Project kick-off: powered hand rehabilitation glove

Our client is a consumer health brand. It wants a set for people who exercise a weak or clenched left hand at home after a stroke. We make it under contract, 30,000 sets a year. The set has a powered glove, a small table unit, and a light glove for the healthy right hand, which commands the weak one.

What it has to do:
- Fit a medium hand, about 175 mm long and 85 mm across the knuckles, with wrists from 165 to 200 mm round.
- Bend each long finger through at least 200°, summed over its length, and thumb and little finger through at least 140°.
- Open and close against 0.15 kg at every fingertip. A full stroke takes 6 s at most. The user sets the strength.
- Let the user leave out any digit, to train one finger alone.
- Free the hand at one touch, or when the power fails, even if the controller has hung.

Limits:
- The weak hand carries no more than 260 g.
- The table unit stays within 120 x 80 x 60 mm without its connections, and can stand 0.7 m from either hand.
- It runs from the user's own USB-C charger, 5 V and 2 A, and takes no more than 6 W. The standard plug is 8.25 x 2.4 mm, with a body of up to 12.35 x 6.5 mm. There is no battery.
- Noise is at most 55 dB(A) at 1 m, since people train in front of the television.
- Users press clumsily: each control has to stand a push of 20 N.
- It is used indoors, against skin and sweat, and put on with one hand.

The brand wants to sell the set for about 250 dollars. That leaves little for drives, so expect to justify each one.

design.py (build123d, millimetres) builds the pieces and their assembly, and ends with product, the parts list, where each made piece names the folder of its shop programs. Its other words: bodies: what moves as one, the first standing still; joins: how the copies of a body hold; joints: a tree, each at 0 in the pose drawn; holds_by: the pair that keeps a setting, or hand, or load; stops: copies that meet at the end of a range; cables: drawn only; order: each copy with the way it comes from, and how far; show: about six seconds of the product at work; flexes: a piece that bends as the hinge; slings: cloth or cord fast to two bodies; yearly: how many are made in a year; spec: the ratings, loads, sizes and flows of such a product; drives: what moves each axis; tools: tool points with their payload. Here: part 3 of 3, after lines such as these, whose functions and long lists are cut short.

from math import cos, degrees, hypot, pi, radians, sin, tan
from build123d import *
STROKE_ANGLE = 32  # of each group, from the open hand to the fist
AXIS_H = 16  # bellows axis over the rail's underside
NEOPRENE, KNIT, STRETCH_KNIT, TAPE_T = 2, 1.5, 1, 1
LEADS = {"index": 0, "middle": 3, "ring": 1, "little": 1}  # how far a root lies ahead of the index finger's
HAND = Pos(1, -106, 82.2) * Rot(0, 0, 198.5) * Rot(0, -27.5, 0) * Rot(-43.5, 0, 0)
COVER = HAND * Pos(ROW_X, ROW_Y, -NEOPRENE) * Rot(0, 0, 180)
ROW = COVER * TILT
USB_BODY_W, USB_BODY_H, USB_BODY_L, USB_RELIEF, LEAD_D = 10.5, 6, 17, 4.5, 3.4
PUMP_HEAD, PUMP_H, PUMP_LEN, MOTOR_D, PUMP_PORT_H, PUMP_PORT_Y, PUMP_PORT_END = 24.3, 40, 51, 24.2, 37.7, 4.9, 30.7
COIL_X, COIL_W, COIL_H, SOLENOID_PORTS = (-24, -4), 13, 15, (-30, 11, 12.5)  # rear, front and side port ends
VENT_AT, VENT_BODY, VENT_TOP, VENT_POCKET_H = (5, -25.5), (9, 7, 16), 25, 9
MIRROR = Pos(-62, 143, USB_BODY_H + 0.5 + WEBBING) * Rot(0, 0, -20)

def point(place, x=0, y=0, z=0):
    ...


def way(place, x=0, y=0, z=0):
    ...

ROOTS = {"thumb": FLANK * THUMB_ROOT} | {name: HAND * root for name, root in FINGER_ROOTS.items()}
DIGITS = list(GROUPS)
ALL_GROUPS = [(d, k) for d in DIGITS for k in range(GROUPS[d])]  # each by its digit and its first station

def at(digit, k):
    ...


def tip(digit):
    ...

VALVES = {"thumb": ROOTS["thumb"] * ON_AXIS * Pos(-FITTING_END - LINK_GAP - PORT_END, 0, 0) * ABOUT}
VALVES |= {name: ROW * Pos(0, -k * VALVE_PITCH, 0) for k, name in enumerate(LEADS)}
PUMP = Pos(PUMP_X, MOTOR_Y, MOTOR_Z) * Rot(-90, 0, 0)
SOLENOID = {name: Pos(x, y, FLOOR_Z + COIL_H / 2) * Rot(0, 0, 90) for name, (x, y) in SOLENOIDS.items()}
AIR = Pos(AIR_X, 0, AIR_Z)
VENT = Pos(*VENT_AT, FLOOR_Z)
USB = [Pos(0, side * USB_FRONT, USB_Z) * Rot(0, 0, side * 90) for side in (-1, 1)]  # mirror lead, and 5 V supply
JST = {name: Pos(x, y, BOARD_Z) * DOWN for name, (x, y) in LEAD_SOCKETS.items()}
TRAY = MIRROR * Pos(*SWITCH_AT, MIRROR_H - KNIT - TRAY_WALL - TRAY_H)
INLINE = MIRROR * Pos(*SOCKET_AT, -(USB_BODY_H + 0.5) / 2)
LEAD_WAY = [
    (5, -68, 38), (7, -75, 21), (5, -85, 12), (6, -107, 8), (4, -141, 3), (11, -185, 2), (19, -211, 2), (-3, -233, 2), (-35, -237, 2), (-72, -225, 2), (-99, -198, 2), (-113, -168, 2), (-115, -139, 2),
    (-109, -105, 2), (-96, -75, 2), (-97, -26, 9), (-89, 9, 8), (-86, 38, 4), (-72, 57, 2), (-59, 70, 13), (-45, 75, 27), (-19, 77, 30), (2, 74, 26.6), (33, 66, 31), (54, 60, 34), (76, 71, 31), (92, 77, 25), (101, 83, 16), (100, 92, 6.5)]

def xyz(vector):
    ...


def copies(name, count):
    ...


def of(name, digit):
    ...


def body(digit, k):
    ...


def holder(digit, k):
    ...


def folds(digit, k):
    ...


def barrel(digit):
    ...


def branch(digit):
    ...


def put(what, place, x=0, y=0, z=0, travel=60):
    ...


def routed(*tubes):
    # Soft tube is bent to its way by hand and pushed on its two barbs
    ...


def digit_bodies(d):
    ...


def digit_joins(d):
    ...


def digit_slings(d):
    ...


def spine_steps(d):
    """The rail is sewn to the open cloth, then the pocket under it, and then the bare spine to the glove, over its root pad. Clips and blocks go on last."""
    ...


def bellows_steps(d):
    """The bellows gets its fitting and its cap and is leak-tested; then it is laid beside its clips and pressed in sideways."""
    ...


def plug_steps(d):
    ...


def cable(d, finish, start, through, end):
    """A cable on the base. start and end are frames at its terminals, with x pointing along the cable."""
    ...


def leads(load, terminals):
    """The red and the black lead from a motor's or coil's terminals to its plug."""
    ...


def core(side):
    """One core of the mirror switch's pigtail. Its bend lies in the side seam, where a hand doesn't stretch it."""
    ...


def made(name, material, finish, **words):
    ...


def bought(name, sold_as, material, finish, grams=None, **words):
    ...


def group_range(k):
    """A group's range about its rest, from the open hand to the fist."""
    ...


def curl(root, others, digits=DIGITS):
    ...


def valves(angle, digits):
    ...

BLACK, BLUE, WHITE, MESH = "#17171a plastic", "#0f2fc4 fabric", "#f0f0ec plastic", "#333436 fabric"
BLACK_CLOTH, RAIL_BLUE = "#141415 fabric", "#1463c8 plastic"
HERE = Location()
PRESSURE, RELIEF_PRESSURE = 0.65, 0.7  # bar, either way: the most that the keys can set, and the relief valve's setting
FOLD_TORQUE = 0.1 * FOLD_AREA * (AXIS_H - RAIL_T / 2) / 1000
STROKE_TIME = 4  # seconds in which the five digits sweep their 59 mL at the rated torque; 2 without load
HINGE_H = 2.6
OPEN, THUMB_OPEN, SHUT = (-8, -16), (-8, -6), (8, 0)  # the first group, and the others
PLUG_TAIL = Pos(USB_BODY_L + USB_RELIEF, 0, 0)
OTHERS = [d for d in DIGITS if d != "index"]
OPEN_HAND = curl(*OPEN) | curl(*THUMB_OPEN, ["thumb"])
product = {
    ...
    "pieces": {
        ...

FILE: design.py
        **made("Wrist band", "fabric", BLACK_CLOTH), **made("Hand back", "fabric", BLACK_CLOTH), **made("Palm strap", "fabric", BLACK_CLOTH), **made("Hook tape", "fabric", BLACK_CLOTH),
        **made("Manifold", "ABS", BLACK), **made("Manifold lid", "ABS", BLACK), **made("Manifold cover", "ABS", BLACK),
        **made("Valve body", "ABS", BLACK), **made("Thumb valve body", "ABS", BLACK), **made("Valve plug", "acetal (POM)", WHITE), **made("Plug seal", "silicone", "white rubber"),
        **made("Finger back", "fabric", BLUE), **made("Thumb back", "fabric", BLUE), **made("Little back", "fabric", BLUE),
        **made("Finger pocket", "fabric", BLUE), **made("Thumb pocket", "fabric", BLUE), **made("Finger band", "fabric", BLUE),
        **made("Rail", "TPU", RAIL_BLUE), **made("Thumb rail", "TPU", RAIL_BLUE), **made("Little rail", "TPU", RAIL_BLUE), **made("Root pad", "TPU", BLACK),
        **made("Root block", "acetal (POM)", BLACK), **made("Clip", "acetal (POM)", BLACK), **made("Tip block", "acetal (POM)", BLACK),
        **made("Root fitting", "TPU", BLACK), **made("Tip cap", "TPU", BLACK),
        **{name: entry for length in ("Root bellows", "Bellows", "Tip bellows")
           for name, entry in bought(length, "finger bellows for pneumatic gloves, 20 mm, blow-moulded TPU of 85 Shore A, cut to length at a neck", "TPU", BLACK, flexible=True).items()},
        **made("Mirror back", "fabric", MESH), **made("Mirror palm", "fabric", MESH), **made("Mirror thumb", "fabric", BLACK_CLOTH), **made("Thumb gusset", "fabric", BLACK_CLOTH),
        **made("Palm pad", "fabric", MESH), **made("Wrist tab", "fabric", BLACK_CLOTH), **made("Cuff binding", "fabric", BLACK_CLOTH), **made("Fourchette", "fabric", BLACK_CLOTH),
        **made("Switch tray", "ABS", BLACK), **made("Switch board", "FR4", "green plastic"), **made("Switch pad", "TPU", BLACK),
        **made("Socket sleeve", "fabric", BLACK_CLOTH), **made("Lead tape", "fabric", BLACK_CLOTH),
        **bought("Pump", "diaphragm air pump for pressure and vacuum, 5 V 3 W, 3 L/min, +1 and -0.75 bar", "PA6", "#3a3a3c plastic", 71),
        **bought("Solenoid valve", "3/2-way miniature solenoid air valve 5 V 1.1 W, for vacuum and pressure to 1 bar", "mild steel S235", "zinc steel", 16),
        **bought("Vent valve", "2/2-way miniature solenoid air valve, normally open, 5 V 0.4 W, for vacuum and pressure to 1 bar", "mild steel S235", "zinc steel", 5),
        **bought("Relief valve", "miniature air relief valve for pressure and vacuum, 0.7 bar, 3 mm barb", "acetal (POM)", WHITE, 1),
        **bought("Pressure sensor", "gauge pressure sensor XGZP6859D, -1 to +1 bar, I2C, 5 V", "PPS-GF40", BLACK, 0.4),
        **bought("Sensor tube", "silicone tube 2 x 4", "silicone", "black rubber"),
        **bought("USB socket", "USB Type-C receptacle, 6 pin, top mount", "stainless steel 304", "stainless steel 304", 0.6),
        **bought("Inline socket", "USB Type-C socket, overmoulded, on a two-core pigtail", "PVC", BLACK, 2),
        **bought("USB plug", "USB Type-C plug, moulded on its cable", "PVC", "#ece6e4 plastic", 3),
        **bought("Lead socket", "JST PH header B2B-PH-K", "PA6", WHITE, 0.2), **bought("Lead plug", "JST PH plug PHR-2", "PA6", WHITE, 0.1),
        **bought("Hose", "polyurethane hose 4 x 6", "TPU", BLACK),
        **{name: entry for tube_name in ("Link tube", "Outlet tube", "Pressure tube", "Vent tube", "Index tube", "Middle tube", "Ring tube", "Little tube")
           for name, entry in bought(tube_name, "silicone tube 3 x 5", "silicone", "black rubber").items()},
        # In the unit the thick-walled tubes are white, so that they aren't taken for the others
        **{name: entry for tube_name, colour in (("Inlet tube", "white"), ("Suction tube", "white"), ("Thumb loop", "black"))
           for name, entry in bought(tube_name, "silicone tube 2.5 x 5", "silicone", f"{colour} rubber").items()},
        "Board screw": {"bought": "TAPPING 2.2x6.5"}, "Case screw": {"bought": "TAPPING 2.6x8"}, "Clamp screw": {"bought": "TAPPING 2.6x8"},
        "Foot": {"bought": "FOOT 10x2"}, "O-ring": {"bought": "ORING 4.5x1.5"}},
    "bodies": {"base": ["Tub-1"], **{name: held for d in DIGITS for name, held in digit_bodies(d).items()}},
    "joins": [
        ["Face-1", "Top frame-1", "glue"], ["Vent valve-1", "Tub-1", "glue"], *[[foot, "Tub-1", "glue"] for foot in copies("Foot", 4)],
        *[[foam, coil, "glue"] for foam, coil in zip(copies("Valve pad", 2), copies("Solenoid valve", 2))],
        *[[foam, "Tub-1", "glue"] for foam in copies("Pump pad", 2)],
        *[[part, "Main board-1", "solder"] for part in ["Pressure sensor-1"] + copies("Touch spring", 3) + copies("USB socket", 2) + copies("Lead socket", len(JST))],
        *[[plug, socket, "press"] for plug, socket in zip(copies("Lead plug", len(JST)), copies("Lead socket", len(JST)))],
        ["USB plug-1", "USB socket-1", "press"], ["USB plug-2", "Inline socket-1", "press"], ["Pump sleeve-1", "Pump-1", "press"],
        *[[tube_name, end, "press"] for tube_name, ends in {
            "Outlet tube-1": ("Pump-1", "Solenoid valve-2"), "Inlet tube-1": ("Pump-1", "Solenoid valve-1"), "Pressure tube-1": ("Solenoid valve-2", "Air socket-1"),
            "Suction tube-1": ("Solenoid valve-1", "Air socket-1"), "Link tube-1": ("Relief valve-1", "Air socket-1"), "Hose-1": ("Hose plug-1", "Manifold lid-1"),
            "Vent tube-1": ("Vent valve-1", "Air socket-1"), "Sensor tube-1": ("Pressure sensor-1", "Air socket-1"), "Thumb loop-1": ("Manifold lid-1", barrel("thumb"))}.items() for end in ends],
        *[[ring, part, "press"] for ring in copies("O-ring", 2) for part in ("Hose plug-1", "Air socket-1")],
        ["Hand back-1", "Wrist band-1", "sew"], ["Palm strap-1", "Hand back-1", "sew"], ["Manifold cover-1", "Hand back-1", "sew"],
        ["Hook tape-1", "Wrist band-1", "sew"], ["Hook tape-2", "Wrist band-1", "sew"], ["Hook tape-3", "Palm strap-1", "sew"],
        ["Manifold lid-1", "Manifold-1", "weld"], ["Manifold-1", "Manifold cover-1", "glue"], *[[barrel(d), "Manifold-1", "glue"] for d in LEADS],
        *[join for d in DIGITS for join in digit_joins(d)],
        *[[part, "Mirror palm-1", "sew"] for part in ["Mirror back-1", "Thumb gusset-1", "Palm pad-1", "Cuff binding-1", "Switch pad-1", *copies("Fourchette", 3)]],
        *[[part, "Mirror back-1", "sew"] for part in ("Wrist tab-1", "Socket sleeve-1", "Lead tape-1")], ["Mirror thumb-1", "Thumb gusset-1", "sew"],
        ["Switch tray-1", "Switch pad-1", "glue"], ["Inline socket-1", "Socket sleeve-1", "glue"]],

    "joints": [
        *[{"name": body(d, k + 1), "type": "hinge", "on": body(d, k), "moves": body(d, k + 1), "at": xyz(point(at(d, k + 0.5), z=HINGE_H)), "axis": xyz(way(ROOTS[d], y=1)),
           "range": group_range(k), "flexes": folds(d, k)} for d, k in ALL_GROUPS],
        *[{"name": f"{d} valve", "type": "hinge", "on": "base", "moves": f"{d} valve", "at": xyz(place.position), "axis": xyz(way(place, z=1)), "range": [-90, 0],
           "holds_by": [of("Plug seal", d), barrel(d)]} for d, place in VALVES.items()]],
    "stops": [{"joint": f"{d} valve", "at": end, "between": [of("Valve plug", d), barrel(d)]} for d in DIGITS for end in (-90, 0)],
    "slings": [sling for d in DIGITS for sling in digit_slings(d)],
    # One pump drives every group of every digit whose valve is open, all at once; they are listed one by one
    "drives": [{"joint": body(d, k + 1), "by": [holder(d, k), folds(d, k)], "rated": round(PRESSURE * FOLD_TORQUE, 2), "peak": round(RELIEF_PRESSURE * FOLD_TORQUE, 2),
                "speed": STROKE_ANGLE / STROKE_TIME} for d, k in ALL_GROUPS],
    "tools": [{"on": of("Tip block", d), "at": xyz(point(tip(d), z=-NEOPRENE)), "payload_kg": 0.15} for d in DIGITS],
    # Supply: 5 V, 2 A at most, through the rear USB-C socket and a 1.5 A resettable fuse. It feeds controller and pressure sensor, a 3.3 V regulator for the stop key's chip,
    # and the drives' 5 V rail through a series MOSFET that comes on slowly.
    # Pump (0.6 A), inlet and outlet valve (0.22 A each) and vent valve (0.08 A): a MOSFET with a flyback diode each, a keyed JST plug and a red and a black lead.
    # Mirror switch: pigtail, white lead and the front USB-C socket, to an input of the controller. Outer keys: two touch springs, to its touch inputs.
    # Air: the vent valve is shut while the pump runs. With both other coils on, the pump blows into the glove and the hand closes; with both off, it sucks and the hand opens.
    # Stroke: the sensor on the board reads the glove's pressure through its own tube (I2C). The controller pulses the pump so that the pressure follows a slow ramp,
    # however many digits are on, and stops it at the level set by the keys, 0.05 to 0.65 bar, one for closing and one for opening. The relief valve backs it up both ways.
    # Stop: the middle key's own touch chip switches the drives' rail, without the controller. With that rail or the supply off, the vent valve opens and frees pressure and suction alike.
    "cables": [
        cable(LEAD_D, "#ece8ec plastic", USB[0] * PLUG_TAIL, LEAD_WAY, INLINE * PLUG_TAIL), core(-1), core(1),
        *leads("pump", [PUMP * Pos(PUMP_LEN + 4, 0, z) for z in (-9, 9)]),
        *[lead for name, place in SOLENOID.items() for lead in leads(name, [place * Pos(COIL_X[1], y, 6) for y in (4.5, -4.5)])],
        *leads("vent valve", [VENT * Pos(-3.7, y, VENT_BODY[2]) * Rot(0, -90, 0) for y in (2.4, -2.4)])],
    "order": [
        {"put": ["Tub-1"]}, put(copies("Foot", 4), HERE, z=-1), put(copies("Pump pad", 2), HERE, z=1),
        {"group": "pump", "steps": [{"put": ["Pump-1"]}, put("Pump sleeve-1", HERE, x=1)]}, put("@pump", HERE, z=1),
        put("Pump clamp-1", HERE, z=1), put(copies("Solenoid valve", 2), HERE, z=1), put(copies("Valve pad", 2), HERE, z=1), put("Valve clamp-1", HERE, z=1), put(copies("Clamp screw", 3), HERE, z=1), put("Vent valve-1", HERE, z=1),
        {"put": ["Air socket-1"], "path": [[-5.5, 0, 0], [0, 0, 40]]},
        {"group": "relief", "steps": [{"put": ["Relief valve-1"]}, put("Link tube-1", HERE, y=1)]}, {"put": ["@relief"], "path": [[0, -5, 0], [0, 0, 40]]},
        *routed("Inlet tube-1", "Outlet tube-1", "Pressure tube-1", "Suction tube-1", "Vent tube-1"),
        {"group": "top", "steps": [
            {"put": ["Top frame-1"]}, put("Face-1", HERE, z=1),
            {"group": "board", "steps": [
                {"put": ["Main board-1"]}, put(copies("USB socket", 2) + copies("Touch spring", 3) + ["Light guide-1"], HERE, z=1), put(copies("Lead socket", len(JST)) + ["Pressure sensor-1"], HERE, z=-1)]},
            put("@board", HERE, z=-1), put(copies("Board screw", 4), HERE, z=-1), put(copies("Lead plug", len(JST)), HERE, z=-1)]},
        put("@top", HERE, z=1), *routed("Sensor tube-1"), put(copies("Case screw", 4), HERE, z=-1),
        {"group": "glove", "steps": [
            {"put": ["Wrist band-1"]}, put(copies("Hook tape", 2), HAND, x=-1), *spine_steps("thumb"), *bellows_steps("thumb"),
            {"group": "hand back", "steps": [
                {"put": ["Hand back-1"]}, {"group": "strap", "steps": [{"put": ["Palm strap-1"]}, put("Hook tape-3", HAND, z=-1)]}, put("@strap", HAND, z=-1),
                *[step for d in LEADS for step in spine_steps(d)], *[step for d in reversed(LEADS) for step in bellows_steps(d)]]},
            put("@hand back", HAND, x=1, z=0.1, travel=140),
            {"group": "manifold", "steps": [
                {"put": ["Manifold-1"]}, put("Manifold lid-1", ROW, x=1), put("Manifold cover-1", COVER, z=1),
                put([barrel(d) for d in LEADS], ROW, x=-1), *[step for d in LEADS for step in plug_steps(d)]]},
            put("@manifold", COVER, z=1, travel=100),
            put("Link tube-2", VALVES["thumb"], x=1), put(barrel("thumb"), VALVES["thumb"], x=1), *plug_steps("thumb"),
            *routed("Thumb loop-1", *map(branch, LEADS))]},
        put("@glove", HERE, y=-1, z=1, travel=200),
        {"group": "mirror glove", "steps": [
            {"put": ["Mirror palm-1"]}, put(["Thumb gusset-1", "Palm pad-1"], MIRROR, z=1), put("Mirror thumb-1", MIRROR, z=1),
            {"group": "switch", "steps": [{"put": ["Switch tray-1"]}, put("Switch board-1", TRAY, z=1), put("Switch pad-1", TRAY, z=1)]}, put("@switch", MIRROR, z=-1),
            put(copies("Fourchette", 3), MIRROR, z=-1),
            {"group": "mirror back", "steps": [{"put": ["Mirror back-1"]}, put("Inline socket-1", MIRROR, z=-1), put(["Wrist tab-1", "Socket sleeve-1", "Lead tape-1"], MIRROR, z=-1)]},
            put("@mirror back", MIRROR, z=-1), put("Cuff binding-1", MIRROR, x=-1)]},
        put("@mirror glove", HERE, y=1, z=1, travel=200),
        {"group": "hose plug", "steps": [{"put": ["Hose plug-1"]}, put("O-ring-2", HERE, x=-1), put("O-ring-1", HERE, x=-1)]}, put("@hose plug", HERE, x=1), *routed("Hose-1"),
        put("USB plug-1", USB[0], x=1, travel=12), put("USB plug-2", INLINE, x=1, travel=12)],
    "show": [
        {"move": OPEN_HAND, "seconds": 1.2}, {"move": curl(*SHUT), "seconds": 1.2}, {"move": valves(-90, OTHERS), "seconds": 0.5},
        {"move": curl(*OPEN, ["index"]), "seconds": 0.8}, {"move": curl(*SHUT, ["index"]), "seconds": 0.8}, {"move": valves(0, OTHERS), "seconds": 0.5},
        {"move": OPEN_HAND, "seconds": 1}, {"move": curl(0, 0), "seconds": 1}],
    "spec": {
        "grams": 560, "volts": 5, "watts": 6,  # the mass is an estimate (glove 230, mirror glove 40, pump unit 250, hose and lead 40)
        "flows": [{"of": "air", "bar": PRESSURE, "in": xyz(point(AIR, 3)), "out": xyz(point(tip(d), 0, 0, AXIS_H)), "open": valves(0, [d]), "shut": valves(-90, [d]), "bore": 1.3} for d in DIGITS]},
}
